**Kick-off memo: tracked bomb disposal robot**

Army and police bomb disposal teams need a remote-controlled tracked robot with an arm and gripper. It goes into trains, aircraft and parked cars, so that nobody has to walk up to the device. The operator sits out of sight and needs a view ahead, behind, over the scene and at the gripper.

**Access and stowage**
- At most 400 mm wide, for aisles.
- Stows in a van space 1,000 mm long and 900 mm high.
- 80 kg ready to run.

**Arm**
- Holds 5 kg straight ahead at 1,600 mm from the shoulder, on level ground.
- Reaches 2,400 mm above the floor.
- Pushes the gripper at least 250 mm straight into a gap between seats, without the arm sweeping up or sideways.
- Jaws open 100 mm.

**Driving**
- 3.5 km/h on the flat.
- Climbs 35° stairs and ramps carrying its load.

**Duty and environment**
- 2.5 hours on one battery at an average of 350 W.
- Battery changed in the field with gloves and no tools.
- Sealed to IP65, and works from -20 to +60 °C.
- If the stop is pressed or the link is lost, the robot stays where it is and holds what it carries. One stop must be on the robot itself.
- A fall onto a track must not break its drive.

**Business**
We will build 40 a year. This is a premium product: reliability comes before cost, but waste does not. We are a small precision machine shop. Tooling has to pay for itself within a year's output, and a few fitters assemble each robot by hand.

## Design

**1. What the brief asks of the machine**

The worst arm case is 5 kg held level at full reach. The worst driving case is a 35° slope with the load. The worst case for the chassis is lifting itself to gain height. I size these for 92 kg, my estimate of the finished mass, plus 5 kg.

**2. Getting to 2,400 mm from a 400 mm wide base**

The shoulder stands 472 mm above the floor and the arm is 1,822 mm long to the fingertips. On two fixed tracks that gives 472 + 1,822 = 2,294 mm, which is too low. Four swinging track units solve it. With the tips swung down to within 2° of upright, each pivot rises from 200 to 561 mm and the fingertips reach 2,655 mm. The same units bridge stair edges, and fold upright for the van.

**3. Pushing straight into a gap**

A plain two-link arm of 1,600 mm would also fold into the van. But to advance its last 250 mm, with links of 683 and 605 mm and the 312 mm hand held level, its elbow starts 380 mm above the line of thrust. That is the sweep that the brief rules out. So the upper arm telescopes by 290 mm.
- A ground 6061 tube, 60 x 54 mm, slides in an octagonal extruded sleeve on a 58 mm acetal bush and a 75 mm piston ring. These meet at full stroke.
- Two bronze keys stop it turning.
- With the shoulder's full 188 N m on it, the tube's plain section sees 188,000 / 7,290 = 26 MPa. Screw holes at its root treble that to about 80, under a fatigue strength of 97.
- A 12 x 4 ball screw drives it. The arm's cable is coiled round a guard tube over the screw.

**4. Arm joints that carry torque and cables**

The payload alone asks 5 x 9.81 x 1.8 = 88 N m at the shoulder. With the arm's own weight I estimate 188. A 30 N m planetary motor would need a further 6.3 to 1. With a 16-tooth pinion of module 1.5 that is a gear of 150 mm, wider than the 120 mm shoulder drum, and 0.06 mm of tooth play becomes 1.4 mm at the gripper.

I use strain wave reducers with hollow shafts, crossed roller bearings, frameless motors and brakes, in one build of three sizes.

| Axis | Needed, N m | Rated, N m | Brake at output, N m |
|---|---|---|---|
| Shoulder, 160 to 1 | 188 | 255 | 2 x 160 = 320 |
| Elbow, 160 to 1 | 74 | 87 | 160 |
| Wrist pitch and forearm roll, 100 to 1 | 17 | 22 | 35 |
| Turret, 160 to 1, robot tilted 20° | 68 | 87 | 160 |

The needs are estimates. The gripper roll has the same drive as the wrist pitch and needs less, since the load hangs near its axis. The telescope lifts under 200 N and is rated at 600.

**5. Leads through turning joints**

The turret turns ±205°. Over its 96 mm cable tube that would twist a lead by 2,100°/m, and torsion cable bears 360. Turret, camera pan and both rolls therefore have slip rings. Shoulder, elbow and camera tilt have loose turns of torsion cable about the axis. The wrist pitch has flat cables wound like a clock spring.

**6. Lifting the robot, and surviving a fall**

Standing up asks 97 x 9.81 / 4 x 0.481 = 114 N m of each swing axis if all four share equally. A 30 N m gearmotor through 76 and 16 teeth gives 138 after losses. A clutch between gear and swing tube slips at 200 N m. That is 200 / 4.75 = 42 N m at a gearhead that bears 45, so a fall should slip the clutch and spare the teeth.

**7. Driving and track**

The slope asks 97 x 9.81 x sin 35° = 546 N, or 15.4 N m a wheel. Each travel motor gives 0.5 x 49 x 0.85 = 20.8 N m. More than half of its length lies inside the swing tube, which saves room in the hull.

The rubber track is cured round an aramid ply. Its 102 lugs and the sprocket's 47 pockets share a pitch of 15.1 mm on the cord line. A die spring at 129 N/mm x 8 mm = 1,030 N keeps it tight through heat and wear.

**8. Gripper**

Paired links keep the two fingers' pads parallel, and the jaws open 120 mm. The motor's 8.2 N m becomes 15 N m at the two cranks together, or 138 N a finger. At a friction of 0.4 that holds 110 N, against the payload's 49.

**9. Power and stopping**

A 26 V, 40 Ah pack plugs in on tapered guide pins. Two thumb screws hold it.

The stop button opens the contactor and also drops a run line. Without that line every driver loses its own supply, so the brakes close even while the motors feed current back. If the link is lost, the computer does the same. Sixteen like driver boards serve all the main drives. Two sealed servos aim the zoom camera. Fixed cameras look ahead, behind, and from the elbow and the wrist.

**10. Making 40 a year**

- Hull, tower, elbow housings and brackets: 6061, or 7075 where loaded, milled from the solid. The hull's room is open at top and bottom, with corner radii of 8.5 to 12 mm, so stout cutters reach all of it.
- Hubs, flanges, shafts and round caps: turned, with bolt circles drilled in jigs.
- Sheet plates and gaskets: laser-cut flat, with no bends.
- Gears: 16MnCr5, hobbed and case-hardened.
- Sleeve and forearm: extrusions, machined where they fit something.
- Tracks: the one rubber mould, spread over 160 tracks a year.
- Cable clips and the ribbon cassette and spool: printed.
- Bought: motors, reducers, bearings, brakes, encoders, slip rings, seals, cells, cameras and radio.

**11. Assembly and service**

1. Build each travel motor and drive shaft into its swing tube, and push the tubes into the hull from outside.
2. Stack gears and clutches on the tubes from inside, then fit the swing motors.
3. Fit the belly plate with its boards, then nose, tail and pedestal.
4. Fit the deck with bulkhead and radio, then the battery.
5. Bolt on the swing arms. Lay frame and wheel in the slack track, slide them on together, and tension.
6. Build turret, tower, telescope, forearm, wrist and gripper outward, threading leads before each cover closes.

The track's tension screw is reached through its frame. The outer shaft seals of the arm and swing joints run on renewable wear sleeves.

**12. Check against the brief**

- Width 400 mm: met, 2 x (169 + 30) = 398. Tracks and wheels are 60 mm wide, since 62 would make 400 and leave nothing for tolerance. The screw heads in the drive wheels' faces lie flush with the rim. Measure the first build.
- Stowage: with its tracks upright the robot stands on its drive wheels, 808 mm long, and the antenna tops out at 729 mm. With the arm folded I estimate 820 mm by 754 mm. To be tested.
- Mass 80 kg: missed, at an estimated 92 kg. The excess lies mostly in the track units, their drives and the arm. 12 kg must come out of these. What thinner walls save has to be worked out, and if it falls short the buyer must say whether a heavier robot will do.
- 5 kg at 1,600 mm: met by calculation at 1,800 mm, 188 N m against 255. 188 / 9.81 / 0.67 = 29 kg at mid-hull keeps it from tipping forward, and the chassis weighs far more. Supplier ratings are to be confirmed.
- 2,400 mm up: met by calculation, 2,655 mm standing on the track tips. How steadily it stands there is to be tested.
- Straight push of 250 mm: stroke met, 290 mm. The push with the arm level and loaded, when bush and piston ring rub hardest, is to be tested. Work out that friction first against the drive's 600 N: 40 mm of spare stroke can lengthen the bush.
- Jaws 100 mm: met, 120 mm.
- 3.5 km/h: met by calculation, 4.0 km/h at 94 rpm.
- 35° with load: torque not yet shown. 20.8 - 15.4 leaves 5.4 N m a wheel for the track's drag, which has to be measured; more asks a higher gear ratio. Grip on stairs and ramps to be tested.
- 2.5 hours: 26 x 40 / 350 = 3.0 hours when warm. To be tested at -20 °C. Lithium-ion cells often give under 80 % there, or 2.4 hours, so in frost the pack is kept warm until the robot sets out. If it cools too soon, it needs cells made for the cold.
- Battery change without tools: met. Try it with gloves.
- IP65 and temperature: to be tested. The telescope's bush keeps an estimated 0.06 mm of play at -20 °C. The piston ring keeps 0.25 - 0.22 = 0.03 mm at +60 °C, less than damp swells it, so it must be turned smaller.
- Stop and hold: met by calculation. The wheel brakes hold 0.8 x 49 = 39 N m each, against 15.4 on the slope.
- Fall onto a track: the clutch slips 6 % below the gearhead's limit, and friction can stray further, so each must be set by measured slip. The shock on the wheel bearings has to be worked out. To be tested.
- Cost, and whether the track mould and the extrusion dies pay for themselves within a year: not costed. Quotes are needed first.

Limits that stay open:
- At full reach to the side the robot would tip on its narrow base, so the computer limits the arm.
- Across a 35° slope the loaded arm at full reach would ask about 200 x sin 35° = 115 N m of the turret, over its 87, so it is carried folded there. The brake would still hold it. The robot itself rolls over there if its centre of mass lies above 199 / tan 35° = 284 mm. That height has to be worked out. Until it is, the computer stops the tracks at a sideways lean of 15°, where the robot would roll only with its centre of mass above 199 / tan 15° = 743 mm. On its track tips with the loaded arm up it may lie that high, since the shoulder is then at 472 + 561 - 200 = 833 mm. So the robot stands up only on level floor, and lowers itself before it drives on.
- Standing up with the load held far ahead asks an estimated 140 N m of the front swing drives, just over their rating of 138. The arm must be drawn in first, or the gearmotors be stronger.
- An upright track passes the arm's root with about 2 mm to spare. Tolerances and flex must be added up; the root's cover may have to be thinner.

The 12 kg are not yet out of the model that follows. The mass must be settled before it is released; the choice of cells can follow the cold test.

design.py (build123d, millimetres) builds the pieces and their assembly, and ends with product, the parts list, where each made piece names the folder of its shop programs. Its other words: bodies: what moves as one, the first standing still; joins: how the copies of a body hold; joints: a tree, each at 0 in the pose drawn; stops: copies that meet at the end of a range; loops: pins that close a linkage; couples: gears, screws, belts and cables; cables: drawn only; order: each copy with the way it comes from, and how far; show: about six seconds of the product at work; yearly: how many are made in a year; spec: the ratings, loads, sizes and flows of such a product; drives: what moves each axis; tools: tool points with their payload. Part 1 of 6:

FILE: design.py
"""Tracked bomb disposal robot: four swinging track units and a seven-axis telescopic arm.

The pieces of a link share that link's frame: X forward or along the link, Y to the robot's left, Z up.
Round pieces stand on their own axis, Z.
"""
import math
from collections import defaultdict
from dataclasses import dataclass, replace

from build123d import *


# ---------------------------------------------------------------- sketches and features
X, Y, Z = Vector(1, 0, 0), Vector(0, 1, 0), Vector(0, 0, 1)
CUT = Mode.SUBTRACT
LEAD_IN = 0.4  # chamfer at bores, spigots and shaft ends
TIGHT = 0.01  # interference of a press fit
PIN_TIGHT, CUP_TIGHT = 0.03, 0.04  # of a pin, and of a drawn cup in aluminium, that nothing else holds
WRAPPED_SEAT, WRAPPED_OVER = 0.01, 0.04  # over the nominal size of a wrapped bush to ISO 3547: its H7 seat, and the bush as sold
SLIP = 0.05  # play of a pilot or a glued seat
BONDED = 0.04  # play of a hub that has a flat or key and is set in retaining compound
POTTED = 0.2  # play round a socket that is set in sealant
FLOATING = 0.04  # play of a bearing's outer ring that slides in its seat
WAVE_H, WEAR_T, SHAFT_CORD = 1, 0.28, 1.5  # a wave washer as fitted; the wall of a seal's wear sleeve; the cord of an O-ring on a shaft
CLAMP_GAP = 0.2  # left under a cap or cover, so that its screws load what it clamps
BACKLASH = 0.06


def polar(radius, degrees, centre=(0, 0)):
    return centre[0] + radius * math.cos(math.radians(degrees)), centre[1] + radius * math.sin(math.radians(degrees))


def circle_of(diameter, count, start=0):
    return [polar(diameter / 2, start + k * 360 / count) for k in range(count)]


def both(*points):
    """An outline's points, then their mirror images about its first axis."""
    return [*points, *((p[0], -p[1], *p[2:]) for p in reversed(points) if p[1])]


def chain(corners):
    """A closed sketch. Each corner is one point, a chamfer's two or an arc's three; lines join them."""
    with BuildSketch() as sketch:
        with BuildLine():
            for corner, following in zip(corners, corners[1:] + corners[:1]):
                if len(corner) > 1:
                    (Line if len(corner) == 2 else ThreePointArc)(*corner)
                if (Vector(corner[-1]) - Vector(following[0])).length > 1e-6:
                    Line(corner[-1], following[0])
        make_face()
    return sketch.sketch


def outline(*points):
    """A polygon of (x, y), (x, y, radius) or (x, y, -chamfer)."""
    corners = []
    for before, point, after in zip(points[-1:] + points[:-1], points, points[1:] + points[:1]):
        p, size = Vector(point[:2]), point[2] if len(point) > 2 else 0
        a, b = (Vector(before[:2]) - p).normalized(), (Vector(after[:2]) - p).normalized()
        half = math.radians(a.get_angle(b)) / 2
        if size > 0:
            leg = size / math.tan(half)
            corners.append((p + a * leg, p + (a + b).normalized() * (size / math.sin(half) - size), p + b * leg))
        else:
            corners.append((p - a * size, p - b * size) if size else (p,))
    return chain(corners)


def run_angles(wheels):
    """The direction of each straight run of a band that goes anticlockwise round (x, y, radius)."""
    return [math.degrees(math.atan2(b[1] - a[1], b[0] - a[0]) + math.asin((a[2] - b[2]) / math.dist(a[:2], b[:2])))
            for a, b in zip(wheels, wheels[1:] + wheels[:1])]


def band(*wheels):
    """The outline of such a band; a negative radius is a hollow, none a sharp corner."""
    runs, corners = run_angles(wheels), []
    for (x, y, r), come, go in zip(wheels, runs[-1:] + runs[:-1], runs):
        turn = (go - come) % 360 if r > 0 else -((come - go) % 360)
        corners.append(tuple(polar(r, come - 90 + turn * k / 2, (x, y)) for k in range(3 if r else 1)))
    return chain(corners)


def oblong(x0, x1, y0, y1, corner=0):
    return outline((x0, y0, corner), (x1, y0, corner), (x1, y1, corner), (x0, y1, corner))


def discs(diameter, *centres):
    with BuildSketch() as sketch:
        with Locations(*(centres or [(0, 0)])):
            Circle(diameter / 2)
    return sketch.sketch


def d_section(diameter, flat, play=0):
    """A shaft with one flat, which lies this far from its middle."""
    return discs(diameter + play) & oblong(-diameter, flat + play / 2, -diameter, diameter)


def along_z(sketch, z0, z1, mode=Mode.ADD):
    extrude(Plane.XY.offset(z0) * sketch, amount=z1 - z0, dir=Z, mode=mode)


def along_y(sketch, y0, y1, mode=Mode.ADD):
    """The sketch lies in X and Z."""
    extrude(Plane.XZ.offset(-y0) * sketch, amount=y1 - y0, dir=Y, mode=mode)


def along_x(sketch, x0, x1, mode=Mode.ADD):
    """The sketch lies in Y and Z."""
    extrude(Plane.YZ.offset(x0) * sketch, amount=x1 - x0, dir=X, mode=mode)


def facing(point, way):
    """A place whose Z points that way."""
    way = Vector(way).normalized()
    return Location(Plane(point, x_dir=Z.cross(way) if abs(way.Z) < 0.99 and abs(way.Y) < 0.99 else X, z_dir=way))


def turned(*profile, at=(Location(),), mode=Mode.ADD):
    """Revolves an outline of (radius, z) about the Z of each place."""
    solid = Solid.revolve((Plane.XZ * outline(*profile)).face(), 360, Axis.Z)
    add([place * solid for place in at], mode=mode)


def sleeve(bore, outside, z0, z1, edge=0, **words):
    turned((bore / 2, z0, -edge * bool(bore)), (outside / 2, z0, -edge), (outside / 2, z1, -edge), (bore / 2, z1, -edge * bool(bore)), **words)


def holes(diameter, depth, at, mouth=0):
    """Sunk along -Z of each place."""
    r = diameter / 2
    turned((0, 0), *([(r + mouth, 0), (r, -mouth)] if mouth else [(r, 0)]), (r, -depth), (0, -depth), at=at, mode=CUT)


def bevel(part, way, size):
    """Chamfers the rim of the face that lies furthest that way."""
    face = part.faces().filter_by(Axis((0, 0, 0), way)).sort_by(Axis((0, 0, 0), way))[-1]
    chamfer(face.outer_wire().edges(), size)


def spots(points, way, level):
    """Places on a face that looks along an axis; the points are in the other two."""
    return [facing((level, a, b) if way.X else (a, level, b) if way.Y else (a, b, level), way) for a, b in points]


def gear_outline(module, teeth, shift=0):
    """Involute teeth of 20 degrees, the first on +X."""
    pitch = module * teeth / 2
    base, root, tip = pitch * math.cos(math.radians(20)), pitch - (1.25 - shift) * module, pitch + (1 + shift) * module
    tooth = (math.pi / 2 + 2 * shift * math.tan(math.radians(20))) * module - BACKLASH
    involute = lambda r: math.tan(math.acos(base / r)) - math.acos(base / r)
    half = lambda r: math.degrees(tooth / 2 / pitch + involute(pitch) - involute(max(r, base)))
    foot, corners = max(base, root), []
    for k in range(teeth):
        flanks = [tuple(polar(r, k * 360 / teeth + side * half(r)) for r in (foot, (foot + tip) / 2, tip)[::-side]) for side in (-1, 1)]
        roots = [(polar(root, k * 360 / teeth + side * half(foot)),) for side in (-1, 1)]
        corners += [roots[0], *flanks, roots[1]] if root < base else flanks
    return chain(corners)


# ---------------------------------------------------------------- screws
PITCH = {2: 0.4, 2.5: 0.45, 3: 0.5, 4: 0.7, 5: 0.8, 6: 1, 8: 1.25}
CLEARANCE = {2: 2.4, 2.5: 2.9, 3: 3.4, 4: 4.5, 5: 5.5, 6: 6.6, 8: 9}
CAP_HEAD = {2: 3.8, 2.5: 4.5, 3: 5.5, 4: 7, 5: 8.5, 6: 10, 8: 13}
HEX_KEY = {2: 1.5, 2.5: 2, 3: 2.5, 4: 3, 5: 4, 6: 5, 8: 6}
CAP, SUNK, BUTTON = "Cap", "Countersunk", "Button"


@dataclass
class Screws:
    """A set of like screws, fitted with medium thread lock. The places lie where the thread begins, Z toward the head, which seats a grip above."""
    head: str
    size: float
    length: float
    grip: float
    places: list
    sink: float = 0  # how far the head's seat lies below the face

    @property
    def name(self):
        return f"{self.head} screw M{self.size}x{self.length}"

    def moved(self, frame):
        return replace(self, places=[frame * p for p in self.places])

    def seen_from(self, frame):
        return self.moved(frame.inverse())

    def clear(self):
        r, top = CLEARANCE[self.size] / 2, self.grip + self.sink
        if self.head == SUNK:
            wide = 1.12 * self.size + self.sink
            head = [(r, top - wide + r), (wide, top), (wide, top + 0.5), (0, top + 0.5)]
        else:
            wide = (CAP_HEAD[self.size] if self.head == CAP else 1.9 * self.size) / 2 + 0.3
            head = [(r, self.grip), *([(wide, self.grip), (wide, top)] if self.sink else []), (0, top)]
        turned((0, 0), (r, 0), *head, at=self.places, mode=CUT)

    def depth(self):
        return round(self.length - self.grip + 1.6 * PITCH[self.size], 1)

    def tap(self, through=0):
        r, core, depth = self.size / 2, (self.size - PITCH[self.size]) / 2, self.depth()
        drilled = round(depth + 1.7 * PITCH[self.size], 1)
        end = [(r, -through), (0, -through)] if through else [(r, -depth), (core, -depth), (core, -drilled), (0, -drilled)]
        turned((0, 0), (r, 0), *end, at=self.places, mode=CUT)

    def threads(self):
        """The tapped holes, for the entry of a bought unit."""
        return [{"male": False, "d": self.size, "pitch": PITCH[self.size], "from": tuple(p.position), "to": tuple((p * Pos(Z=-self.depth())).position)} for p in self.places]


def make_screw(head, size, length):
    r, end = size / 2, 0.1 * size
    crown = {CAP: [(r, 0), (CAP_HEAD[size] / 2, 0), (CAP_HEAD[size] / 2, size, -end), (0, size)],
             SUNK: [(r, -0.62 * size), (1.12 * size, 0), (0, 0)],
             BUTTON: [(r, 0), (0.95 * size, 0), (0.95 * size, 0.2 * size), (0.5 * size, 0.55 * size), (0, 0.55 * size)]}[head]
    with BuildPart() as screw:
        turned((0, -length), (r, -length, -end), *crown)
        with BuildSketch(Plane.XY.offset(crown[-1][1])):
            RegularPolygon((HEX_KEY[size] if head == CAP else 0.65 * size) / 2, 6, major_radius=False)
        extrude(amount=-0.42 * size, mode=CUT)
    return screw.part


def plain_ring(bore, outside, z0, z1, edge=0):
    with BuildPart() as ring:
        sleeve(bore, outside, z0, z1, edge)
    return ring.part


def bearing_ring(size, which):
    """The inner or outer ring of a bearing (bore, outside, width) that stands on z = 0."""
    bore, outside, width = size
    split = (bore + outside) / 2
    return plain_ring(*((bore, split - 0.3) if which == "inner" else (split + 0.3, outside)), 0, width, 0.3)


def ball_ring(size, which):
    """The same of a deep groove bearing whose outer ring floats in its seat. The balls that keep the two rings together are drawn as a ridge on the inner one"""
    bore, outside, width = size
    split, ball, (face, gap) = (bore + outside) / 4, (outside - bore) / 8, (bore / 2, -0.15) if which == "inner" else (outside / 2, 0.15)
    ridge = [(split + gap + r, width / 2 + z) for r, z in ((0, -ball), (ball, -ball / 2), (ball, ball / 2), (0, ball))]
    with BuildPart() as ring:
        turned((face, 0, -0.3), (split + gap, 0, -0.3), *ridge, (split + gap, width, -0.3), (face, width, -0.3))
    return ring.part


def o_ring(circle, cord, gland_depth):
    """Drawn with its free cord, in the middle of a gland that stands on z = 0."""
    with BuildPart() as ring:
        with Locations((0, 0, gland_depth / 2)):
            Torus(circle / 2, cord / 2)
    return ring.part


def wave_washer(bore, outside, thick):
    r, crest = outside / 2, WAVE_H - thick
    wave = [(-r, 0), (-0.75 * r, 0), (-0.25 * r, crest), (0.25 * r, crest), (0.75 * r, 0), (r, 0)]
    with BuildPart() as washer:  # drawn as fitted, with two waves
        along_y(outline(*wave, *((x, z + thick) for x, z in reversed(wave))), -r, r)
        sleeve(bore, outside - 0.4, 0, WAVE_H, mode=Mode.INTERSECT)
    return washer.part


def wear_sleeve(land, length):
    return plain_ring(land - CUP_TIGHT, land + 2 * WEAR_T, 0, length)


def lip_seal(shaft, outside, width):
    with BuildPart() as seal:
        back, rim = (outside + shaft) / 4, outside / 2 + 0.04  # its rubber rim is pressed in
        turned((shaft / 2, 0.3 * width), (back, 0.5 * width), (back, 0), (rim, 0), (rim, width), (shaft / 2 + 0.6, width), (shaft / 2, 0.6 * width))
    return seal.part


def sleeved_seal(land, outside, width):
    return lip_seal(land + 2 * WEAR_T, outside, width)


# ---------------------------------------------------------------- sizes: chassis (origin between the pivots, at their height)
PIVOT_X, PIVOT_Z = 200, 200
HULL_Y, HULL_TOP, HULL_BOTTOM, NOSE_X, TAIL_X = 112, 76, -60, 310, -292
NOSE_SLOPE, TAIL_SLOPE = 32, 5
WALL, PAD_Y, ROOM_FRONT, ROOM_REAR = 8, 93, 272, -282  # side wall, inner face of the pivot pads, ends of the room
RIB_Y, RIB_H = 35, 9.5  # ribs on the end walls take the plates' screws
GASKET, PLATE, FOAM_GAP = 1, 4, 2
DECK_Z = HULL_TOP + GASKET + PLATE
DECK_FRONT, DECK_REAR = 90, -322
TURRET_X, PEDESTAL_R, PEDESTAL_TOP, PEDESTAL_FOOT = 228, 88, 128, 6
TURRET_Z, TOWER_Z, FLANGE_PILOT = 136, 212, 144
BULKHEAD_X, BULKHEAD_T, BULKHEAD_Y, BULKHEAD_TOP = 72, 16, 105, 196
BATTERY_FRONT, BATTERY_REAR, BATTERY_Y, BATTERY_Z, BATTERY_SEAM, BATTERY_TOP = 43, -289, 110, 87, 93, 154
GUIDE_PINS, SPARE_PINS, PLUG_Z = [(-96, 102), (96, 102)], [(-96, 179), (96, 179)], 106  # the upper pins take a second pack
GUIDE_D, GUIDE_L, GUIDE_TAPER = 10, 26, 8  # the pins have centred the pack before its plug enters
SOCKET_FRAMES = [(46, 176), (-46, 176)]
LAMPS, TAIL_FITTINGS = [(-72, 6), (72, 6)], [(24, -10), (-24, -10)]
STOP_AT, STOP_SHELF_T, STOP_LEAD_Z = (112, 101, 163), 5, 141  # the stop button stands upright beside the radio box, above the tracks
FRONT_CAMERA_AT, REAR_CAMERA_AT = facing((322, 0, 80), X), facing((TAIL_X, 0, 52), -X)
WHIP, HULL_VENT, BATTERY_VENT = (-238, -119), facing((TAIL_X, 70, 52), -X), facing((BATTERY_FRONT, 40, 135), X)
CORNERS = {"front left": (1, 1), "front right": (1, -1), "rear left": (-1, 1), "rear right": (-1, -1)}

# track unit (origin on the pivot, X along the sole)
TRACK_Y, TRACK_W, BELT_T, CLEAT_H, LUG_R, LUG_W = 169, 60, 6, 12, 4, 44
CORD_LINE, CORD_T, CORD_W = 3, 1.2, 56  # the cords' middle lies this far from the inner face; lugs and sprocket have one pitch on that line
CORD_RIB_W, CORD_SHOULDERS = 1.5, 17  # the mould carries the ply on a rib between each two lugs; some ribs have shoulders that centre it
WHEEL_R, IDLER_R, SPOKES, SPROCKET_TEETH, TRACK_LUGS = 110, 62, 16, 47, 102
ROLLER, TIP = (123, -124), (465, -124)
TRACK_WHEELS = ((0, 0, WHEEL_R), (*ROLLER, IDLER_R), (*TIP, IDLER_R))
SOLE_LIFT = math.degrees(math.asin((IDLER_R + BELT_T + CLEAT_H - PIVOT_Z) / math.hypot(*ROLLER)) - math.atan2(ROLLER[1], ROLLER[0]))  # the rollers stand on the floor
ARM_DROP, KNOB_AT, KNOB_D, KNOB_L = 14, (253, 6), 8, 35  # the swing arm points below the sole's direction
FRAME_T, WEB_T, TONGUE_T, BEAM_TOP, BEAM_BOTTOM, RAIL_W = 22, 4, 10, -139, -163, 12
SLIDER_H, SLIDER_T, SLIDER_FROM, FORK_FROM, FORK_TO = 26, 24, 151, 232, 266
BOX_TO, BOX_HALF, SPRING_SEAT = 205, 22, 131
STRIP_L, STRIP_W, STRIP_T, STRIP_X = 50, 20, 1, 178  # the slider runs on a sliding strip on each side of the box
BOX_H, BOX_T = (size + 2 * (STRIP_T + SLIP) for size in (SLIDER_H, SLIDER_T))
SPRING_D, SPRING_L, SPRING_CUP_T, SPRING_BORE_L, SPRING_STOP = 20, 30, 2.5, 24, 1.25  # the spring as fitted; the cup's stem stops the slider when it has given way so far
JACK_Z, JACK_L = -1.5, 25  # the tension screw passes under the knob's stud
IDLER_BEARING, IDLER_FLANGE = (12, 28, 8), 1.5

# corner drive (Z is the distance from the middle of the hull)
SWING_BEARING, SWING_BEARING_Z = (70, 100, 13), 97
SWING_CAP_D, SWING_CAP_T, SWING_SEAL, SWING_SLEEVE_L = 120, 6, (75, 90, 6), 8
TUBE_END, TUBE_D, TUBE_FLANGE_Z, ARM_Z, ARM_T, NOSE_D, NOSE_END = 59, 65, 119, 127, 11, 66, 175
MODULE, GEAR_TEETH, PINION_TEETH, PINION_SHIFT, GEAR_W, GEAR_WEB = 1.5, 76, 16, 0.4, 12, 5
GEAR_BORE, PINION_BORE, SHAFT_KEY = TUBE_D + 0.06, 12 + BONDED, (4.02, 1.8)  # keyway: width and depth
KEYWAY_R = 0.5  # in the corners of a hardened keyway
CLUTCH_D, CLUTCH_T, LINING_T, NUT_T, TAB_W = 80, 5, 1.5, 9, 10
CLUTCH_PLATE_D, LINING_CORD = 84.5, 1.8  # an O-ring round each lining keeps the gear's grease from it
DISC_T, DISC_CONE, DISCS = 1.6, 0.4, 2  # nested disc springs, pressed to the flat top of their curve; the cone is what is left of 2.25
DISC_SPRING_T = DISCS * DISC_T + DISC_CONE
GEAR_Z = SWING_BEARING_Z - CLUTCH_T - LINING_T - GEAR_W
WEB_Z = GEAR_Z + GEAR_W - GEAR_WEB
NUT_Z = WEB_Z - LINING_T - CLUTCH_T - DISC_SPRING_T - NUT_T
PINION_BEARING, PINION_Z, JOURNAL_END = (20, 26, 16), GEAR_Z - 0.5, 106.5  # a closed needle cup in the hull's wall carries the pinion's outer end
MOTOR_ANGLE = 25
SWING_MOTOR = polar(MODULE * (GEAR_TEETH + PINION_TEETH) / 2, MOTOR_ANGLE)
BRACKET_Z, BRACKET_T = 68, 9
GEARMOTOR_D, GEARMOTOR_L, GEARMOTOR_PILOT, GEARMOTOR_SHAFT, GEARMOTOR_SHAFT_L = 52, 130, 32, 12, 36
TRAVEL_MOTOR_Z, TUBE_WEB = 138, 6
DRIVE_BEARING, DRIVE_BEARING_Z, DRIVE_SEAL, WHEEL_Z = (40, 52, 7), (151, 166), (40, 50, 5), 184
SPROCKET_WEB, SPIGOT_R, HUB_R, DRIVE_BORE = (151, 156), 36, 44.5, GEARMOTOR_SHAFT + 0.03

# ---------------------------------------------------------------- sizes: arm
SHOULDER_AT, DRUM_R, TOWER_REAR, TOWER_TOP, TOWER_RIGHT, TOWER_LEFT, CAP_Y = (66, 60), 60, -98, 148, -52, 45, 92
UPPER_Y, UPPER_LENGTH, STROKE, EXTENDED = -97, 615, 290, 142  # the upper arm's middle, and its length retracted
FOREARM_LENGTH, TOOL_X, FINGERTIP_X = 605, 290, 312
SHOULDER_POSE, ELBOW_POSE, WRIST_POSE, TILT_POSE, JAW_POSE = 42.7, -110.4, 63.7, -44, 15
ROOT_R, ROOT_END, ROOT_W, INNER_D, INNER_BORE, INNER_FROM, INNER_TO = 52, 100, 74, 60, 54, 58, 535
COLLAR_T, SLEEVE_AF, SLEEVE_FACET, SLEEVE_BORE, PISTON_L, BUSH_PLAY, PISTON_PLAY = 12, 70, 16, 64, 75, 0.3, 0.25
SLEEVE_FROM, SLEEVE_TO = ROOT_END + COLLAR_T - UPPER_LENGTH, -78  # from the elbow
BUSH_L = INNER_TO - PISTON_L - (UPPER_LENGTH + STROKE + SLEEVE_FROM)  # the bush meets the piston ring at full stroke
KEY_X, KEY_L, KEY_W, KEY_SEAT, KEY_TOP, KEY_PLAY, KEY_TURN = INNER_TO - 45, 50, 8, 2, 34.5, 0.1, Rot(Z=-45)  # two keys run in the sleeve's corners, behind the wiper
PUSH_D, PUSH_BORE, NUT_THREAD, FOREARM_CORNER = 25, 21, (22, 1, 12), 8.5  # the ball nut's thread: diameter, pitch, length
GUARD_D, GUARD_BORE, GUARD_SOCKET, COIL_R = 28, 26, 10, 19.5  # the coiled trunk rides on a fixed tube over the ball screw
SEAT_STOCK = 0.3  # milled off an extrusion's faces where they fit
SCREW_SHAFT, ROTOR_FLAT = (6, 2.5), 0.7  # diameter and flat; depth of the flat
PLUG_FROM, PLUG_TO, SCREW_BEARING, SCREW_END, NUT_X, NUT_L = 78, 113, (10, 30, 14), 455, 122 - UPPER_LENGTH, 30
ELBOW_R, ELBOW_W, ELBOW_FROM, ELBOW_FACET, LOWER_HALF, ELBOW_CAP_Y = 46, 78, -138, 7, 36, 58
ROLL_X, FOREARM_FROM, FOREARM_TO, FOREARM_SECTION, FOREARM_WALL = 156, 184, 492, (58, 54), 3
SIDE_ARM_Y, SIDE_ARM_T, SIDE_ARM_TOP, WRIST_R, WRIST_FACE, HAND_X = 38, 17, 456, 36, 31.5, 110
ROLL_ROOM_D, ROLL_ROOM_X, ROLL_ROOM_WALL = 52, 35, 2  # the room behind the gripper roll's drive; a flat at its end leaves this wall under the pitch joint's ledge
PALM_FROM, PALM_TO, PALM_Y, PALM_TOP, PALM_FLOOR_T = 136, 211, 37, 11, 3.5
JAW_MODULE, JAW_TEETH, JAW_PINION_TEETH, JAW_GEAR_W, CRANK_T, CRANK_L, JAW_SHUT, JAW_OPEN = 1.25, 26, 14, 8.5, 8, 55, -8, 72
CRANK_AT, LINK_OFFSET, JAW_GEAR_BORE = (185, JAW_MODULE * JAW_TEETH / 2), (-16, 18), 6.03
JAW_SPLINE, JAW_SEAL, JAW_BUSH, PIN_GLAND = (8, 0.5, 14), (24, 30, 3), (6, 8, 8), (8.5, 2)  # spline to DIN 5480: diameter, module, teeth; the gland of a pin's O-ring
JAW_MOTOR_ANGLE = 203
JAW_MOTOR = polar(JAW_MODULE * (JAW_TEETH + JAW_PINION_TEETH) / 2, JAW_MOTOR_ANGLE, CRANK_AT)
PAN_X, PAN_BASE_Z, PAN_Z, PAN_PLATE_TOP, TILT_Z, COLUMN_Y = -33, 156, 190, 8, 94, (-38, -4)
BOARD, BOARD_T, BOSS_H, POWER_BOARD, TERMINAL_H = (60, 40), 1.6, 4, (78, 116), 10
BOARD_HOLES, POWER_BOARD_HOLES = [(-26, 0), (26, 0)], [(0, 0), *((x, y) for x in (-34, 34) for y in (-53, 53))]
FEED_PLUG, MOTOR_PLUG, SENSOR_PLUG = (-20.5, 13.5), (16, 14), (12, -16)  # on a driver board
OUTLET_X, OUTLET_PITCH = 29.6, 12  # the power board has a fused outlet for each cable
OUTLET_NAMES = {1: ("tools", "front left swing", "front right wheel", "front left wheel", "front right swing", "turret"), -1: ("contactor", "rear left swing", "rear right wheel", "rear left wheel", "rear right swing", "arm")}
OUTLETS = {name: (front * OUTLET_X, (k - 2.5) * OUTLET_PITCH) for front, names in OUTLET_NAMES.items() for k, name in enumerate(names)}
POWER_PLUGS = {**OUTLETS, "drive": (0, -49), "minus": (16, -49), "plus": (-22, -49), "stop": (-24.5, 52), "switch": (-13.5, 52), "logic": (2, 52), "lamps": (16.2, 52), "servos": (25, 52)}


RING_SKIRT, SPIGOT_H, PILOT_PLAY, TUBE_BUSH_L, TUBE_SEAL_L = 1.8, 1.2, 0.03, 10, 2  # in each joint
TUBE_UNDER = 0.05  # a cable tube is ground so far under size, and is f7 once it is hard anodised
SEAT_FACE = RING_SKIRT + CLAMP_GAP  # the output bearing stands so far out of its housing


@dataclass
class Joint:
    """An arm joint's drive. Z runs from the output bearing's outer face into the housing."""
    bearing: tuple  # crossed roller: bore, outside, width
    seal: tuple  # shaft, outside, width
    ring: tuple  # clamp ring: outside, thickness, bolt circle, screw length, screws
    hub: float  # thickness
    link: tuple  # the next link's screws: size, circle, length, grip
    dowel: tuple  # clocks that link: diameter, length, angle; at 30 degrees it has a screw's place
    spline: tuple  # circular spline: outside, width, bolt circle, screw size, screw length, spigot
    cup: tuple  # flexspline: pitch diameter, length, boss, boss thickness, bolt circle, screw size, screw length
    motor: tuple  # outside, air gap diameter, rotor bore, stack, length over the windings
    brake: tuple  # outside, length, bolt circle, screw size, screw length
    shaft: tuple  # rotor bearing: bore, outside, width
    tube: tuple  # cable tube: bore, outside
    ratio: int
    flange: float = 2.5  # thickness of the hub's flange, against which the link's screws clamp the bearing

    def __post_init__(self):
        self.spline_z = self.hub + self.cup[1]
        self.housing_z = self.spline_z + self.spline[1]
        self.windings_z = self.housing_z + 7
        self.stack_z = self.windings_z + (self.motor[4] - self.motor[3]) / 2
        self.shield_z = self.windings_z + self.motor[4] + 2
        self.brake_z = self.shield_z + 4
        self.rear_z = self.brake_z - 1 - WAVE_H - self.shaft[2]  # the rotor's rear bearing floats on a wave washer; the front one is bonded in, and locates it
        self.encoder_z = self.brake_z + self.brake[1]
        self.end = self.encoder_z + 5
        self.pilot = self.tube[1] + 3
        self.journal = self.tube[1] - TUBE_UNDER
        self.flat = self.shaft[0], self.shaft[0] / 2 - ROTOR_FLAT
        self.lead_hole = (0, self.motor[0] / 2 - 3.6)
        small = self.spline[3] == 3
        face = 10 if small else SEAT_FACE
        self.ring_screws = Screws(BUTTON if small else SUNK, 3 if small else 4, self.ring[3], self.ring[1] + face, spots(circle_of(self.ring[2], self.ring[4], 30 * small), -Z, face))
        self.dowel_at = polar(self.link[1] / 2, self.dowel[2])
        self.link_screws = Screws(CAP, self.link[0], self.link[2], self.link[3] + CLAMP_GAP, spots([p for p in circle_of(self.link[1], 6, 30) if p != self.dowel_at], -Z, CLAMP_GAP))
        self.cup_screws = Screws(BUTTON if small else CAP, *self.cup[5:], self.cup[3], spots(circle_of(self.cup[4], 6), Z, self.hub))
        self.long_screws = Screws(CAP, *self.spline[3:5], self.brake_z - self.spline_z, spots(circle_of(self.spline[2], *((8, 22.5) if small else (12, 0))), Z, self.spline_z))
        self.brake_screws = Screws(CAP, *self.brake[3:], self.brake[1] + 2, spots(circle_of(self.brake[2], 3, 30), Z, self.brake_z), 3)


SIZE_25 = dict(spline=(85, 10, 75, 4, 55, 67), cup=(63.5, 22, 42, 5, 30, 6, 16), motor=(64, 46, 33, 14, 22), brake=(50, 14, 42, 3, 20), shaft=(20, 27, 4), tube=(12, 14), ratio=160)
TURRET = Joint((80, 120, 16), (90, 106, 6), (146, 7, 133, 20, 12), 12, (8, 54, 20, 10), (6, 16, 0), **SIZE_25)
ELBOW = Joint((45, 70, 10), (52, 62, 3), (92, 4, 80, 16, 6), 14, (6, 36, 20, 10), (6, 16, 30), **SIZE_25)
SHOULDER = Joint((70, 100, 13), (80, 92, 5), (120, 6, 109, 16, 12), 18, (8, 58, 30, 16), (6, 16, 0), (110, 14, 100, 5, 70, 90), (81, 24, 54, 6, 40, 8, 20), (85, 63, 51, 23, 34), (64, 14, 54, 3, 20), (20, 27, 4), (12, 14), 160, flange=4.5)
WRIST = Joint((40, 56, 8), (44, 51, 3), (72, 4, 66, 20, 6), 12, (4, 32, 20, 11), (3, 10, 0), (60, 5, 54, 3, 40, 48), (43, 8, 28, 2.5, 19, 4, 12), (48, 34, 24, 11, 17), (38, 10, 31, 2.5, 16), (15, 21, 4), (8, 10), 100)
WRIST_FLANGE = 10
ANCHOR_T, ANCHOR_GAP, ANCHOR_PLAY = 1, 1, 0.2  # a torque tube's anchor plate, its room over the encoder, and its play round the tube
FORK_W, FORK_L, FORK_PLAY, FORK_END_PLAY = 2.5, 5, 0.2, 1  # the slot in a torque tube's end, and its play round a slip ring's rotor
CAPSULE_FLANGE_T, CAPSULE_EAR_R, CAPSULE_PILOT_H = 3, 3.5, 1.5


@dataclass
class SlipRing:
    """A capsule slip ring. Z runs from its seat toward its rotor, whose two lugs lie in the fork of a torque tube from the joint's other side."""
    case: tuple  # diameter, length
    tube: tuple  # torque tube: bore, outside
    fork: float  # from the seat to that tube's end
    flange: tuple = ()  # pilot, bolt circle

    def screws(self):
        return Screws(CAP, 3, 8, CAPSULE_FLANGE_T, spots(circle_of(self.flange[1], 3, 60), -Z, 0))


TURRET_RING, FOREARM_RING, PAN_RING = SlipRing((33, 50), (9.6, 11.2), 2.5, (12, 52)), SlipRing((22, 34), (5.6, 7.2), 2.5, (8, 32)), SlipRing((12, 20), (4, 5.5), 2.5, (11.8, 19))
GRIPPER_RING = SlipRing((12 - POTTED, 20), FOREARM_RING.tube, 3.5)
TURRET_RING_Z, FOREARM_RING_Z = -TURRET.link[3], -WRIST.link[3]  # their seats, from their joints'
GRIPPER_RING_Z = FOREARM_RING_Z + FOREARM_RING.fork - GRIPPER_RING.fork  # both rolls take the same torque tube
RIBBON_T, RIBBONS, RIBBON_TURNS = 0.2, 7, 4  # the wrist pitch's leads are flat cables 7 wide, wound together like a clock spring
SPOOL_D, SPOOL_H, SPOOL_STEM, SPOOL_SLOT = 20, 10.4, 12, 3
CASSETTE_D, CASSETTE_H, CASSETTE_FLOOR, CASSETTE_PLAY = 52, 10.6, 1.2, 0.3
RIBBON_LANE, SPLICE_X, SPLICE_HOLES = -19, 32.5, (-10.5, -5.5, 0, 6)  # the ribbons' way out, to the well in which they meet the round leads
CLIP_BASE, CLIP_FOOT, LEAD_GRIP_L, SHOULDER_LANES = 8, 2.2, 10, {5: (-1.4, 1.5), 3: (2.4, -2.6)}  # what holds a loop's ends; where each lead lies in the shoulder's tube
AIR_WAY_D, AIR_WAY_AT = 2.5, (3.3, 1.7)  # the telescope breathes through an open way in the shoulder's lead grip
AIR_SLOT_W, AIR_SLOT_H, AIR_SLOT_FROM, AIR_SLOT_TO, AIR_SLOT_ANGLE = 15, 3, 11, 13, 120  # and through a slot in the neck, under the turret's slip ring

HULL_AT = Pos(Z=PIVOT_Z) * Rot(Z=180)
TOWER_AT = HULL_AT * Pos(TURRET_X, 0, TOWER_Z)
UPPER_AT = TOWER_AT * Pos(SHOULDER_AT[0], 0, SHOULDER_AT[1]) * Rot(Y=-SHOULDER_POSE)
SLEEVE_AT = UPPER_AT * Pos(X=UPPER_LENGTH + EXTENDED)
FOREARM_AT = SLEEVE_AT * Rot(Y=-ELBOW_POSE)
HAND_AT = FOREARM_AT * Pos(X=FOREARM_LENGTH) * Rot(Y=-WRIST_POSE)
PAN_AT = TOWER_AT * Pos(PAN_X, 0, PAN_Z)
CAMERA_AT = PAN_AT * Pos(Z=TILT_Z) * Rot(Y=-TILT_POSE)

# where each joint's drive lies in the link that houses it, and in the link that it turns
TURRET_SEAT = facing((TURRET_X, 0, TURRET_Z), -Z)
SHOULDER_SEAT, SHOULDER_OUT = facing((SHOULDER_AT[0], TOWER_RIGHT, SHOULDER_AT[1]), Y), facing((0, TOWER_RIGHT, 0), Y)
ELBOW_SEAT = facing((0, UPPER_Y + ELBOW_W / 2 + 5, 0), Y)
ROLL_SEAT = facing((ROLL_X, 0, 0), -X)
PITCH_SEAT, PITCH_OUT = facing((0, WRIST_FACE, 0), -Y), facing((FOREARM_LENGTH, WRIST_FACE, 0), -Y)
GRIPPER_SEAT = facing((HAND_X, 0, 0), -X)


def corner_frames(front, left):
    """On the hull: a corner's fixed frame (X toward the middle), its swing arm's, and its track's."""
    pivot, axis = Vector(front * PIVOT_X, 0, 0), Y * left
    toward = lambda degrees: Vector(front * math.cos(math.radians(degrees)), 0, math.sin(math.radians(degrees)))
    return (Location(Plane(pivot, x_dir=X * -front, z_dir=axis)), Location(Plane(pivot, x_dir=toward(SOLE_LIFT - ARM_DROP), z_dir=axis)),
            Location(Plane(pivot + axis * TRACK_Y, x_dir=toward(SOLE_LIFT), z_dir=toward(SOLE_LIFT + 90))))


def board_screws(place, points=BOARD_HOLES, length=6):
    return Screws(CAP, 3, length, BOARD_T, spots(points, Z, 0)).moved(place)


def board_bosses(places, through=0):
    """Tapped bosses under boards whose undersides lie at these places."""
    for place in places:
        sleeve(0, 7, -BOSS_H, 0, at=board_screws(place).places)
        board_screws(place).tap(through)


# ---------------------------------------------------------------- hull and deck
# Gaskets are tightened to four fifths of their thickness. Faces without one have liquid flange sealant, and leads are potted where they pass an outer wall; none of this is drawn
BELLY_T, TAIL_T, HANDLE_T, STANDOFF = 3, 3, 8, (4.2, 10)
NOSE_FACE, TAIL_FACE, LIP_X, LIP_Z = NOSE_X + GASKET + PLATE, TAIL_X - GASKET - TAIL_T, 54, HULL_TOP - 6
BELLY_SCREWS = Screws(BUTTON, 4, 12, BELLY_T + GASKET, spots(both(*((s * x, y) for x, y in ((32, 108), (96, 107), (178, 103), (262, 103)) for s in (-1, 1)), (ROOM_FRONT - 2, RIB_Y), (ROOM_REAR + 3, RIB_Y)), -Z, HULL_BOTTOM))
DECK_SCREWS = Screws(SUNK, 4, 12, PLATE + GASKET, spots(both((38, 107), (-36, 107), (-112, 104), (-190, 103), (-270, 103), (ROOM_REAR + 3, RIB_Y)), Z, HULL_TOP))
LIP_SCREWS = replace(DECK_SCREWS, length=10, places=spots(both((LIP_X + 6, RIB_Y)), Z, HULL_TOP))
LAMP_SCREWS = Screws(BUTTON, 3, 6, 2.5, spots([(x, y) for x in (-15, 15) for y in (-21, 21)], Z, 0))
PIN_SCREWS = Screws(BUTTON, 5, 20, BULKHEAD_T - 6, spots(GUIDE_PINS + SPARE_PINS, X, BULKHEAD_X + 6))
PEDESTAL_SCREWS = Screws(CAP, 5, 16, PEDESTAL_FOOT, spots([(x, y) for x in (100, 165, 262) for y in (-105, 105)], Z, HULL_TOP))
NOSE_SCREWS = Screws(BUTTON, 4, 12, PLATE + GASKET, spots([(y, z) for y in (-102, 0, 102) for z in (-19, 35)], X, NOSE_X))
TAIL_SCREWS = Screws(BUTTON, 4, 12, TAIL_T + GASKET, spots([*((y, z) for y in (-70, 70) for z in (-30, 10)), *((y, z) for y in (-18, 18) for z in (-34, 14))], -X, TAIL_X))
CAMERA_SCREWS = Screws(CAP, 3, 16, 10, spots([(x, y) for x in (-26, 26) for y in (-15, 15)], Z, 0), 3)
FLANGE_SCREWS = Screws(BUTTON, 5, 16, 6, spots(circle_of(162, 6, 30), -Z, 8))
SWING_CAP_SCREWS = Screws(CAP, 4, 16, SWING_CAP_T, spots(circle_of(110, 6), Z, HULL_Y))
BRACKET_SCREWS = Screws(CAP, 5, 25, 13, spots([(57, 53), (90, 53), (90, 12)], Z, PAD_Y), 6)
BRACKET_DOWELS = [(74, 53), (90, 33)]
BULKHEAD_SCREWS = Screws(SUNK, 5, 16, PLATE, spots([(BULKHEAD_X + BULKHEAD_T / 2, y) for y in (-84, -36, 36, 84)], -Z, DECK_Z))
HANDLE_SCREWS = Screws(BUTTON, 5, 25, BULKHEAD_T, spots([(96, z) for z in (122, 140, 158)], X, BULKHEAD_X))
RADIO_BOX_SCREWS = Screws(CAP, 4, 16, 6, spots([(y, z) for y in (-84, 84) for z in (146, 178)], X, BULKHEAD_X + BULKHEAD_T))
RADIO_SCREWS = Screws(SUNK, 3, 8, 3, spots([(-45, 162), (45, 162)], X, 125))
SKID_SCREWS = Screws(SUNK, 4, 10, BATTERY_Z - DECK_Z, spots([(x, 0) for x in (-250, 10)], Z, DECK_Z))
SKIDS = (-78, 78)
CATCH_FOOT, THUMB_SCREWS = 12, [(-310, -88), (-310, 88)]
BOW_SCREWS = Screws(CAP, 4, 16, 8, spots([(-56, 110), (56, 110)], X, BATTERY_REAR - 18), 10)
LOCK_SCREWS = Screws(CAP, 5, 25, 18, spots([(y, 134) for y in (-56, 56)], -X, BATTERY_REAR))
BATTERY_SCREWS = Screws(SUNK, 4, 12, BATTERY_SEAM - BATTERY_Z, spots([(x, y) for x in (BATTERY_REAR + 6, BATTERY_FRONT - 6) for y in (-82, -30, 30, 82)], -Z, BATTERY_SEAM))
PACK_SCREWS = Screws(SUNK, 4, 12, BATTERY_SEAM - BATTERY_Z, spots([(x, y) for x in (-240, -134, -28) for y in (-78, -26, 26, 78)], -Z, BATTERY_SEAM))  # into the cell holder's inserts
PACK_TOP, BATTERY_CEILING, PACK_PADS = BATTERY_TOP - 4, BATTERY_TOP - 2.5, (-76, 0, 76)
LUG_X, LUG_T, LUG_Z = -121, 3, BATTERY_SEAM + 3.8  # a lug on each side ties the floor to the case
LUG_SCREWS = Screws(SUNK, 3, 6, LUG_T, [p for side in (-1, 1) for p in spots([(LUG_X + dx, LUG_Z) for dx in (-7, 7)], Y * side, side * BATTERY_Y)])
STACK_STUDS, STUD_SEAT = [(x, y) for x in (-262, -70) for y in (-94, 94)], BATTERY_TOP + 1.5
COMPUTER_SCREWS = Screws(SUNK, 4, 10, PLATE, spots([(x, y) for x in (-62, 42) for y in (-42, 42)], Z, DECK_Z - PLATE))
BELLY_Z = HULL_BOTTOM - GASKET
POWER_BOARD_AT = Pos(Z=BELLY_Z - BELLY_T + STANDOFF[1])
TURRET_BOARD, CONTACTOR_AT, DRIVER_X = POWER_BOARD_AT * Pos(Y=81), POWER_BOARD_AT * Pos(Y=-81), 71
BELLY_BOARDS = [*(("Driver board", POWER_BOARD_AT * Pos(x, y), BOARD_HOLES) for x in (DRIVER_X, -DRIVER_X) for y in (66, 22, -22, -66)), ("Driver board", TURRET_BOARD, BOARD_HOLES), ("Power board", POWER_BOARD_AT, POWER_BOARD_HOLES)]
CONTACTOR_SCREWS, CONTACTOR_H, CONTACTOR_STUDS = Screws(CAP, 3, 6, 2.5, spots(BOARD_HOLES, Z, 0)), 46, [(-9, 0), (9, 0)]
STANDOFFS = [place * Pos(x, y) for _, place, points in [*BELLY_BOARDS, ("Contactor", CONTACTOR_AT, BOARD_HOLES)] for x, y in points]
RADIO_SOCKET = facing((128, -12, 174), X)
RADIO_HOLE, WHIP_HOLE, WHIP_STUD = (108, -34), (WHIP[0], 52), 12
NOSE_PLATE, TAIL_PLATE = (-110, 110, -26, 42, 4), (-80, 80, -40, 20, 4)
NOSE_WINDOWS, TAIL_WINDOW = [(-90, -8, -21, 37, 9), (8, 90, -21, 37, 9)], (-60, 60, -28, 8, 9)


def hull_room(inset=0):
    side, pad = HULL_Y - WALL - inset, PAD_Y - inset
    rib = lambda x, way: [(x, RIB_Y - 11 * way, 8.5), (x - RIB_H * way, RIB_Y, 4.5), (x, RIB_Y + 11 * way, 8.5)]
    return outline(*both(*rib(ROOM_FRONT, 1), (ROOM_FRONT, pad, 12), (98, pad, 12), (98 - side + pad, side, 12), (side - pad - 98, side, 12), (-98, pad, 12), (ROOM_REAR, pad, 12), *rib(ROOM_REAR, -1)))


def make_hull():
    with BuildPart() as hull:
        along_y(outline((TAIL_X, HULL_TOP), (TAIL_X, HULL_BOTTOM, -TAIL_SLOPE), (NOSE_X, HULL_BOTTOM, -NOSE_SLOPE), (NOSE_X, HULL_TOP, -NOSE_SLOPE)), -HULL_Y, HULL_Y)
        along_z(hull_room(), HULL_BOTTOM, HULL_TOP, CUT)
        for corner in CORNERS.values():
            fixed = corner_frames(*corner)[0]
            holes(SWING_BEARING[1], HULL_Y - SWING_BEARING_Z, [fixed * Pos(Z=HULL_Y)], LEAD_IN)
            sleeve(0, 91, PAD_Y, SWING_BEARING_Z, at=[fixed], mode=CUT)
            SWING_CAP_SCREWS.moved(fixed).tap()
            BRACKET_SCREWS.moved(fixed).clear()
            holes(5 - TIGHT, HULL_Y - PAD_Y, [fixed * p for p in spots(BRACKET_DOWELS, Z, HULL_Y)])
            holes(PINION_BEARING[1] - CUP_TIGHT, HULL_Y - PAD_Y, [fixed * Pos(*SWING_MOTOR, HULL_Y)], LEAD_IN)
        for window in NOSE_WINDOWS:
            along_x(oblong(*window), ROOM_FRONT - 12, NOSE_X, CUT)
        along_x(oblong(*TAIL_WINDOW), TAIL_X, ROOM_REAR + RIB_H, CUT)
        holes(10, ROOM_REAR - TAIL_X, [REAR_CAMERA_AT])
        holes(6, ROOM_REAR - TAIL_X, [HULL_VENT])  # M6
        holes(3.2, HULL_Y - PAD_Y, spots([WHIP_HOLE], -Y, -HULL_Y))  # the whip's feed is potted here
        TAIL_SCREWS.tap(ROOM_REAR - TAIL_X)
        for screws in (BELLY_SCREWS, DECK_SCREWS, PEDESTAL_SCREWS, NOSE_SCREWS, CAMERA_SCREWS.moved(REAR_CAMERA_AT)):
            screws.tap()
    return hull.part


def belly_outline():
    return oblong(TAIL_X + TAIL_SLOPE, NOSE_X - NOSE_SLOPE, -HULL_Y - 2, HULL_Y + 2, 4)


def make_belly_plate():
    with BuildPart() as plate:
        along_z(belly_outline(), BELLY_Z - BELLY_T, BELLY_Z)
        BELLY_SCREWS.clear()
        holes(STANDOFF[0], BELLY_T, [p * Pos(Z=BELLY_T - STANDOFF[1]) for p in STANDOFFS], 0.2)  # drilled, and deburred on the inside only
    return plate.part


def make_standoff():
    with BuildPart() as standoff:  # its head, which sinks into the sheet, is left out
        sleeve(0, STANDOFF[0], -STANDOFF[1], 0, 0.2)
        holes(3, 4, [Location()])
    return standoff.part


def make_belly_gasket():
    with BuildPart() as gasket:
        along_z(belly_outline(), BELLY_Z, HULL_BOTTOM)
        along_z(hull_room(), BELLY_Z, HULL_BOTTOM, CUT)
        BELLY_SCREWS.clear()
    return gasket.part

def make_deck_plate():
    side, (x, y) = HULL_Y + 2, WHIP
    with BuildPart() as plate:
        along_z(outline((DECK_FRONT, -side), (DECK_FRONT, side), (TAIL_X, side, 4), (DECK_REAR, 98, 4), (DECK_REAR, -98, 4), (TAIL_X, -side, 4),
                        (x - 22, -side, 4), (x - 10, y - 7, 4), (x + 10, y - 7, 4), (x + 22, -side, 4)), DECK_Z - PLATE, DECK_Z)
        for screws in (DECK_SCREWS, LIP_SCREWS, BULKHEAD_SCREWS, COMPUTER_SCREWS):
            screws.clear()
        holes(6.4, PLATE, spots(THUMB_SCREWS, Z, DECK_Z))  # for clinch nuts
        for skid in SKIDS:
            SKID_SCREWS.moved(Pos(Y=skid)).tap(PLATE)
        holes(CLEARANCE[6], PLATE, spots([WHIP], Z, DECK_Z))
    return plate.part


def make_deck_gasket():
    with BuildPart() as gasket:
        along_z(oblong(TAIL_X, DECK_FRONT, -HULL_Y, HULL_Y, 1), HULL_TOP, HULL_TOP + GASKET)
        along_z(oblong(ROOM_REAR + RIB_H, LIP_X, -PAD_Y, PAD_Y, 10), HULL_TOP, HULL_TOP + GASKET, CUT)
        DECK_SCREWS.clear()
        LIP_SCREWS.clear()
    return gasket.part


def make_nose_plate():
    with BuildPart() as plate:
        along_x(oblong(*NOSE_PLATE), NOSE_X + GASKET, NOSE_FACE)
        holes(20.4, PLATE, spots(LAMPS, X, NOSE_FACE))
        for place in spots(LAMPS, X, NOSE_FACE):
            LAMP_SCREWS.moved(place).tap(PLATE)
        NOSE_SCREWS.clear()
    return plate.part


def make_nose_gasket():
    with BuildPart() as gasket:
        along_x(oblong(*NOSE_PLATE), NOSE_X, NOSE_X + GASKET)
        for window in NOSE_WINDOWS:
            along_x(oblong(*window), NOSE_X, NOSE_X + GASKET, CUT)
        NOSE_SCREWS.clear()
    return gasket.part


def make_tail_plate():
    with BuildPart() as plate:
        along_x(oblong(*TAIL_PLATE), TAIL_FACE, TAIL_X - GASKET)
        holes(16.2, TAIL_T, spots(TAIL_FITTINGS, -X, TAIL_FACE))  # the panel hole of 16 mm controls
        TAIL_SCREWS.clear()
    return plate.part


def make_tail_gasket():
    with BuildPart() as gasket:
        along_x(oblong(*TAIL_PLATE), TAIL_X - GASKET, TAIL_X)
        along_x(oblong(*TAIL_WINDOW), TAIL_X - GASKET, TAIL_X, CUT)
        TAIL_SCREWS.clear()
    return gasket.part


def make_vent():
    with BuildPart() as vent:
        with BuildSketch():
            RegularPolygon(5, 6, major_radius=False)
        extrude(amount=6)
        turned((0, -7), (3, -7, -0.5), (3, 0), (0, 0))
    return vent.part


def make_cable_bush():
    return plain_ring(12, 16, -6, 0, 0.5)


def make_foam_ring():
    return plain_ring(24, 32, 0, 3)  # a third of it is squeezed away against the pedestal


def make_pedestal():
    brow, face = NOSE_X - NOSE_SLOPE + 0.5, FRONT_CAMERA_AT.position
    with BuildPart() as pedestal:
        along_z(band((TURRET_X, 0, PEDESTAL_R), (132, 77, 20), (DECK_FRONT + 6, 78, 6), (DECK_FRONT + 6, -78, 6), (132, -77, 20)), 44, PEDESTAL_TOP)
        along_z(band((TURRET_X, 0, PEDESTAL_R), (315.3, -41.5, -8.5), (face.X, -33, 0), (face.X, 33, 0), (315.3, 41.5, -8.5)), face.Z - 24, face.Z + 22)
        along_y(outline((0, 0), (brow + HULL_TOP, 0), (brow, HULL_TOP), (0, HULL_TOP)), -HULL_Y, HULL_Y, CUT)  # the chin lies over the hull's nose
        foot = both((brow + 7.5, 77.3, -8.5), (brow - 1, HULL_Y, 0), (DECK_FRONT, HULL_Y, 0))
        along_z(band((TURRET_X, 0, PEDESTAL_R), *foot), HULL_TOP, HULL_TOP + PEDESTAL_FOOT)
        along_z(hull_room(0.3) & oblong(LIP_X, DECK_FRONT + 6, -HULL_Y, HULL_Y), LIP_Z, HULL_TOP)  # the deck's gasket crosses the hull on this lip
        holes(FLANGE_PILOT + SLIP, PEDESTAL_TOP - HULL_TOP - 4, [Pos(TURRET_X, 0, PEDESTAL_TOP)], LEAD_IN)
        along_z(outline(*both((ROOM_FRONT, 70, 12), (250, 79, 40), (215, 82, 40), (160, 82, 40), (DECK_FRONT + 6, 79, 10))), HULL_TOP, PEDESTAL_TOP - 15, CUT)
        along_z(oblong(DECK_FRONT + 6, 141, -79, 79, 10), HULL_TOP, PEDESTAL_TOP - 6, CUT)
        holes(24, 6, spots([(0, PLUG_Z)], -X, DECK_FRONT))
        holes(16, 6, spots([RADIO_HOLE], Z, PEDESTAL_TOP))
        holes(8.5, 31, [FRONT_CAMERA_AT * Pos(Y=8)])
        PEDESTAL_SCREWS.clear()
        LIP_SCREWS.tap(HULL_TOP - LIP_Z)
        FLANGE_SCREWS.moved(TURRET_SEAT).tap()
        CAMERA_SCREWS.moved(FRONT_CAMERA_AT).tap()
    return pedestal.part


def make_bulkhead():
    with BuildPart() as wall:
        along_x(outline((-BULKHEAD_Y, DECK_Z), (BULKHEAD_Y, DECK_Z), (BULKHEAD_Y, BULKHEAD_TOP, 10), (-BULKHEAD_Y, BULKHEAD_TOP, 10)), BULKHEAD_X, BULKHEAD_X + BULKHEAD_T)
        along_x(outline(*((y, z, 6) for y, z in ((-74, 124), (74, 124), (74, 157), (-74, 157)))), BULKHEAD_X, BULKHEAD_X + 13, CUT)
        holes(GUIDE_D + SLIP, 6, spots(GUIDE_PINS + SPARE_PINS, -X, BULKHEAD_X), LEAD_IN)
        holes(24, BULKHEAD_T, spots([(0, PLUG_Z)], -X, BULKHEAD_X), LEAD_IN)
        holes(16, BULKHEAD_T, spots(SOCKET_FRAMES, -X, BULKHEAD_X), LEAD_IN)
        for screws in (PIN_SCREWS, HANDLE_SCREWS, HANDLE_SCREWS.moved(Pos(Y=-192))):
            screws.clear()
        BULKHEAD_SCREWS.tap()
        RADIO_BOX_SCREWS.tap()
    return wall.part


def make_handle():
    with BuildPart() as handle:
        along_x(outline((88, 112, 3), (167, 112, 32), (167, 257, -8), (125, 257, -8), (125, 168, 6), (88, 168, 3)), BULKHEAD_X - HANDLE_T, BULKHEAD_X)
        along_x(oblong(133, 159, 164, 249, 8), BULKHEAD_X - HANDLE_T, BULKHEAD_X, CUT)
        HANDLE_SCREWS.tap(HANDLE_T)
    return handle.part


def make_guide_pin():
    gap, r = BULKHEAD_X - BATTERY_FRONT, GUIDE_D / 2
    with BuildPart() as pin:
        turned((0, -5.8), (r, -5.8, -LEAD_IN), (r, 0), (8, 0, -LEAD_IN), (8, gap, -0.6), (r - SLIP, gap), (r - SLIP, gap + GUIDE_L - GUIDE_TAPER), (1.5, gap + GUIDE_L), (0, gap + GUIDE_L))
        replace(PIN_SCREWS, places=spots([(0, 0)], -Z, -5.8)).tap()
    return pin.part


def make_guide_socket():
    r, outside = GUIDE_D / 2 + SLIP, (GUIDE_D + 4 - SLIP) / 2
    with BuildPart() as socket:  # closed, so that the pack stays sealed
        turned((0, -GUIDE_L - 3), (outside, -GUIDE_L - 3, -LEAD_IN), (outside, 0), (r, 0, -0.8), (r, -GUIDE_L - 1), (0, -GUIDE_L - 1))
    return socket.part


def make_socket_frame():
    with BuildPart() as frame:
        along_z(oblong(-42, 42, -15, 15, 5), 0, 3)
        along_z(oblong(-35, 35, -10, 10, 3), 0, 3, CUT)
    return frame.part


def make_accessory_socket():
    with BuildPart() as socket:
        along_z(oblong(-26, 26, -9, 9, 3), 0, 7)
        sleeve(0, 16 - POTTED, -14, 0)
        holes(5, 6, spots([(x, 0) for x in (-18, -6, 6, 18)], Z, 7))
    return socket.part


def make_radio_box():
    back, low = BULKHEAD_X + BULKHEAD_T, PEDESTAL_TOP + FOAM_GAP
    with BuildPart() as box:
        along_x(oblong(-78, 78, low, 192, 3), back, 128)
        bevel(box, X, 1.5)
        along_x(outline((-78, low, 3), (78, low, 3), (78, 139, 5.2), (91, 139, 4), (91, 192, 4), (-91, 192, 4), (-91, 139, 4), (-78, 139, 5.2)), back, back + 6)
        (x, y, top), under = STOP_AT, STOP_AT[2] - STOP_SHELF_T
        shelf = outline((76, under - 6), (78, under - 6), (78, under, 5.2), (y + 15, under, 2), (y + 15, top, 2), (78, top, 5.2), (78, top + 6), (76, top + 6))
        along_x(shelf, back + 6, 126.5)
        holes(16.2, STOP_SHELF_T, [Pos(*STOP_AT)])
        holes(3.2, 4, spots([(x, STOP_LEAD_Z)], Y, 78))  # the button's lead is potted here
        along_x(oblong(-74, 74, low + 4, 188, 6), back, 125, CUT)
        holes(16, 4, spots([RADIO_HOLE], -Z, low))
        holes(6.5, 3, [RADIO_SOCKET])
        RADIO_BOX_SCREWS.clear()
        RADIO_SCREWS.clear()
    return box.part


def make_radio():
    with BuildPart() as radio:
        along_x(oblong(-55, 55, 150, 182, 2), 107, 125)
        RADIO_SCREWS.tap()
    return radio.part


def make_radio_socket():
    with BuildPart() as socket:
        along_z(oblong(-10, 10, -7, 7, 1), 0, 12)
        sleeve(0, 6.5 - POTTED, -3, 0)
        sleeve(0, 6.35, 0, 9, at=[facing((10, 0, 6), X)])  # SMA
    return socket.part


def make_radio_socket_cap():
    with BuildPart() as cap:
        turned((3.175, 3), (4.5, 3, -0.5), (4.5, 14, -0.8), (0, 14), (0, 9), (3.175, 9), at=[facing((10, 0, 6), X)])
    return cap.part


def make_contactor():
    with BuildPart() as contactor:
        along_z(oblong(-31, 31, -12, 12, 8), 0, CONTACTOR_SCREWS.grip)
        turned((0, 0), (19, 0), (19, CONTACTOR_H, -2), (0, CONTACTOR_H))
        sleeve(0, 5, 0, 10, at=spots(CONTACTOR_STUDS, Z, CONTACTOR_H))
        CONTACTOR_SCREWS.clear()
    return contactor.part
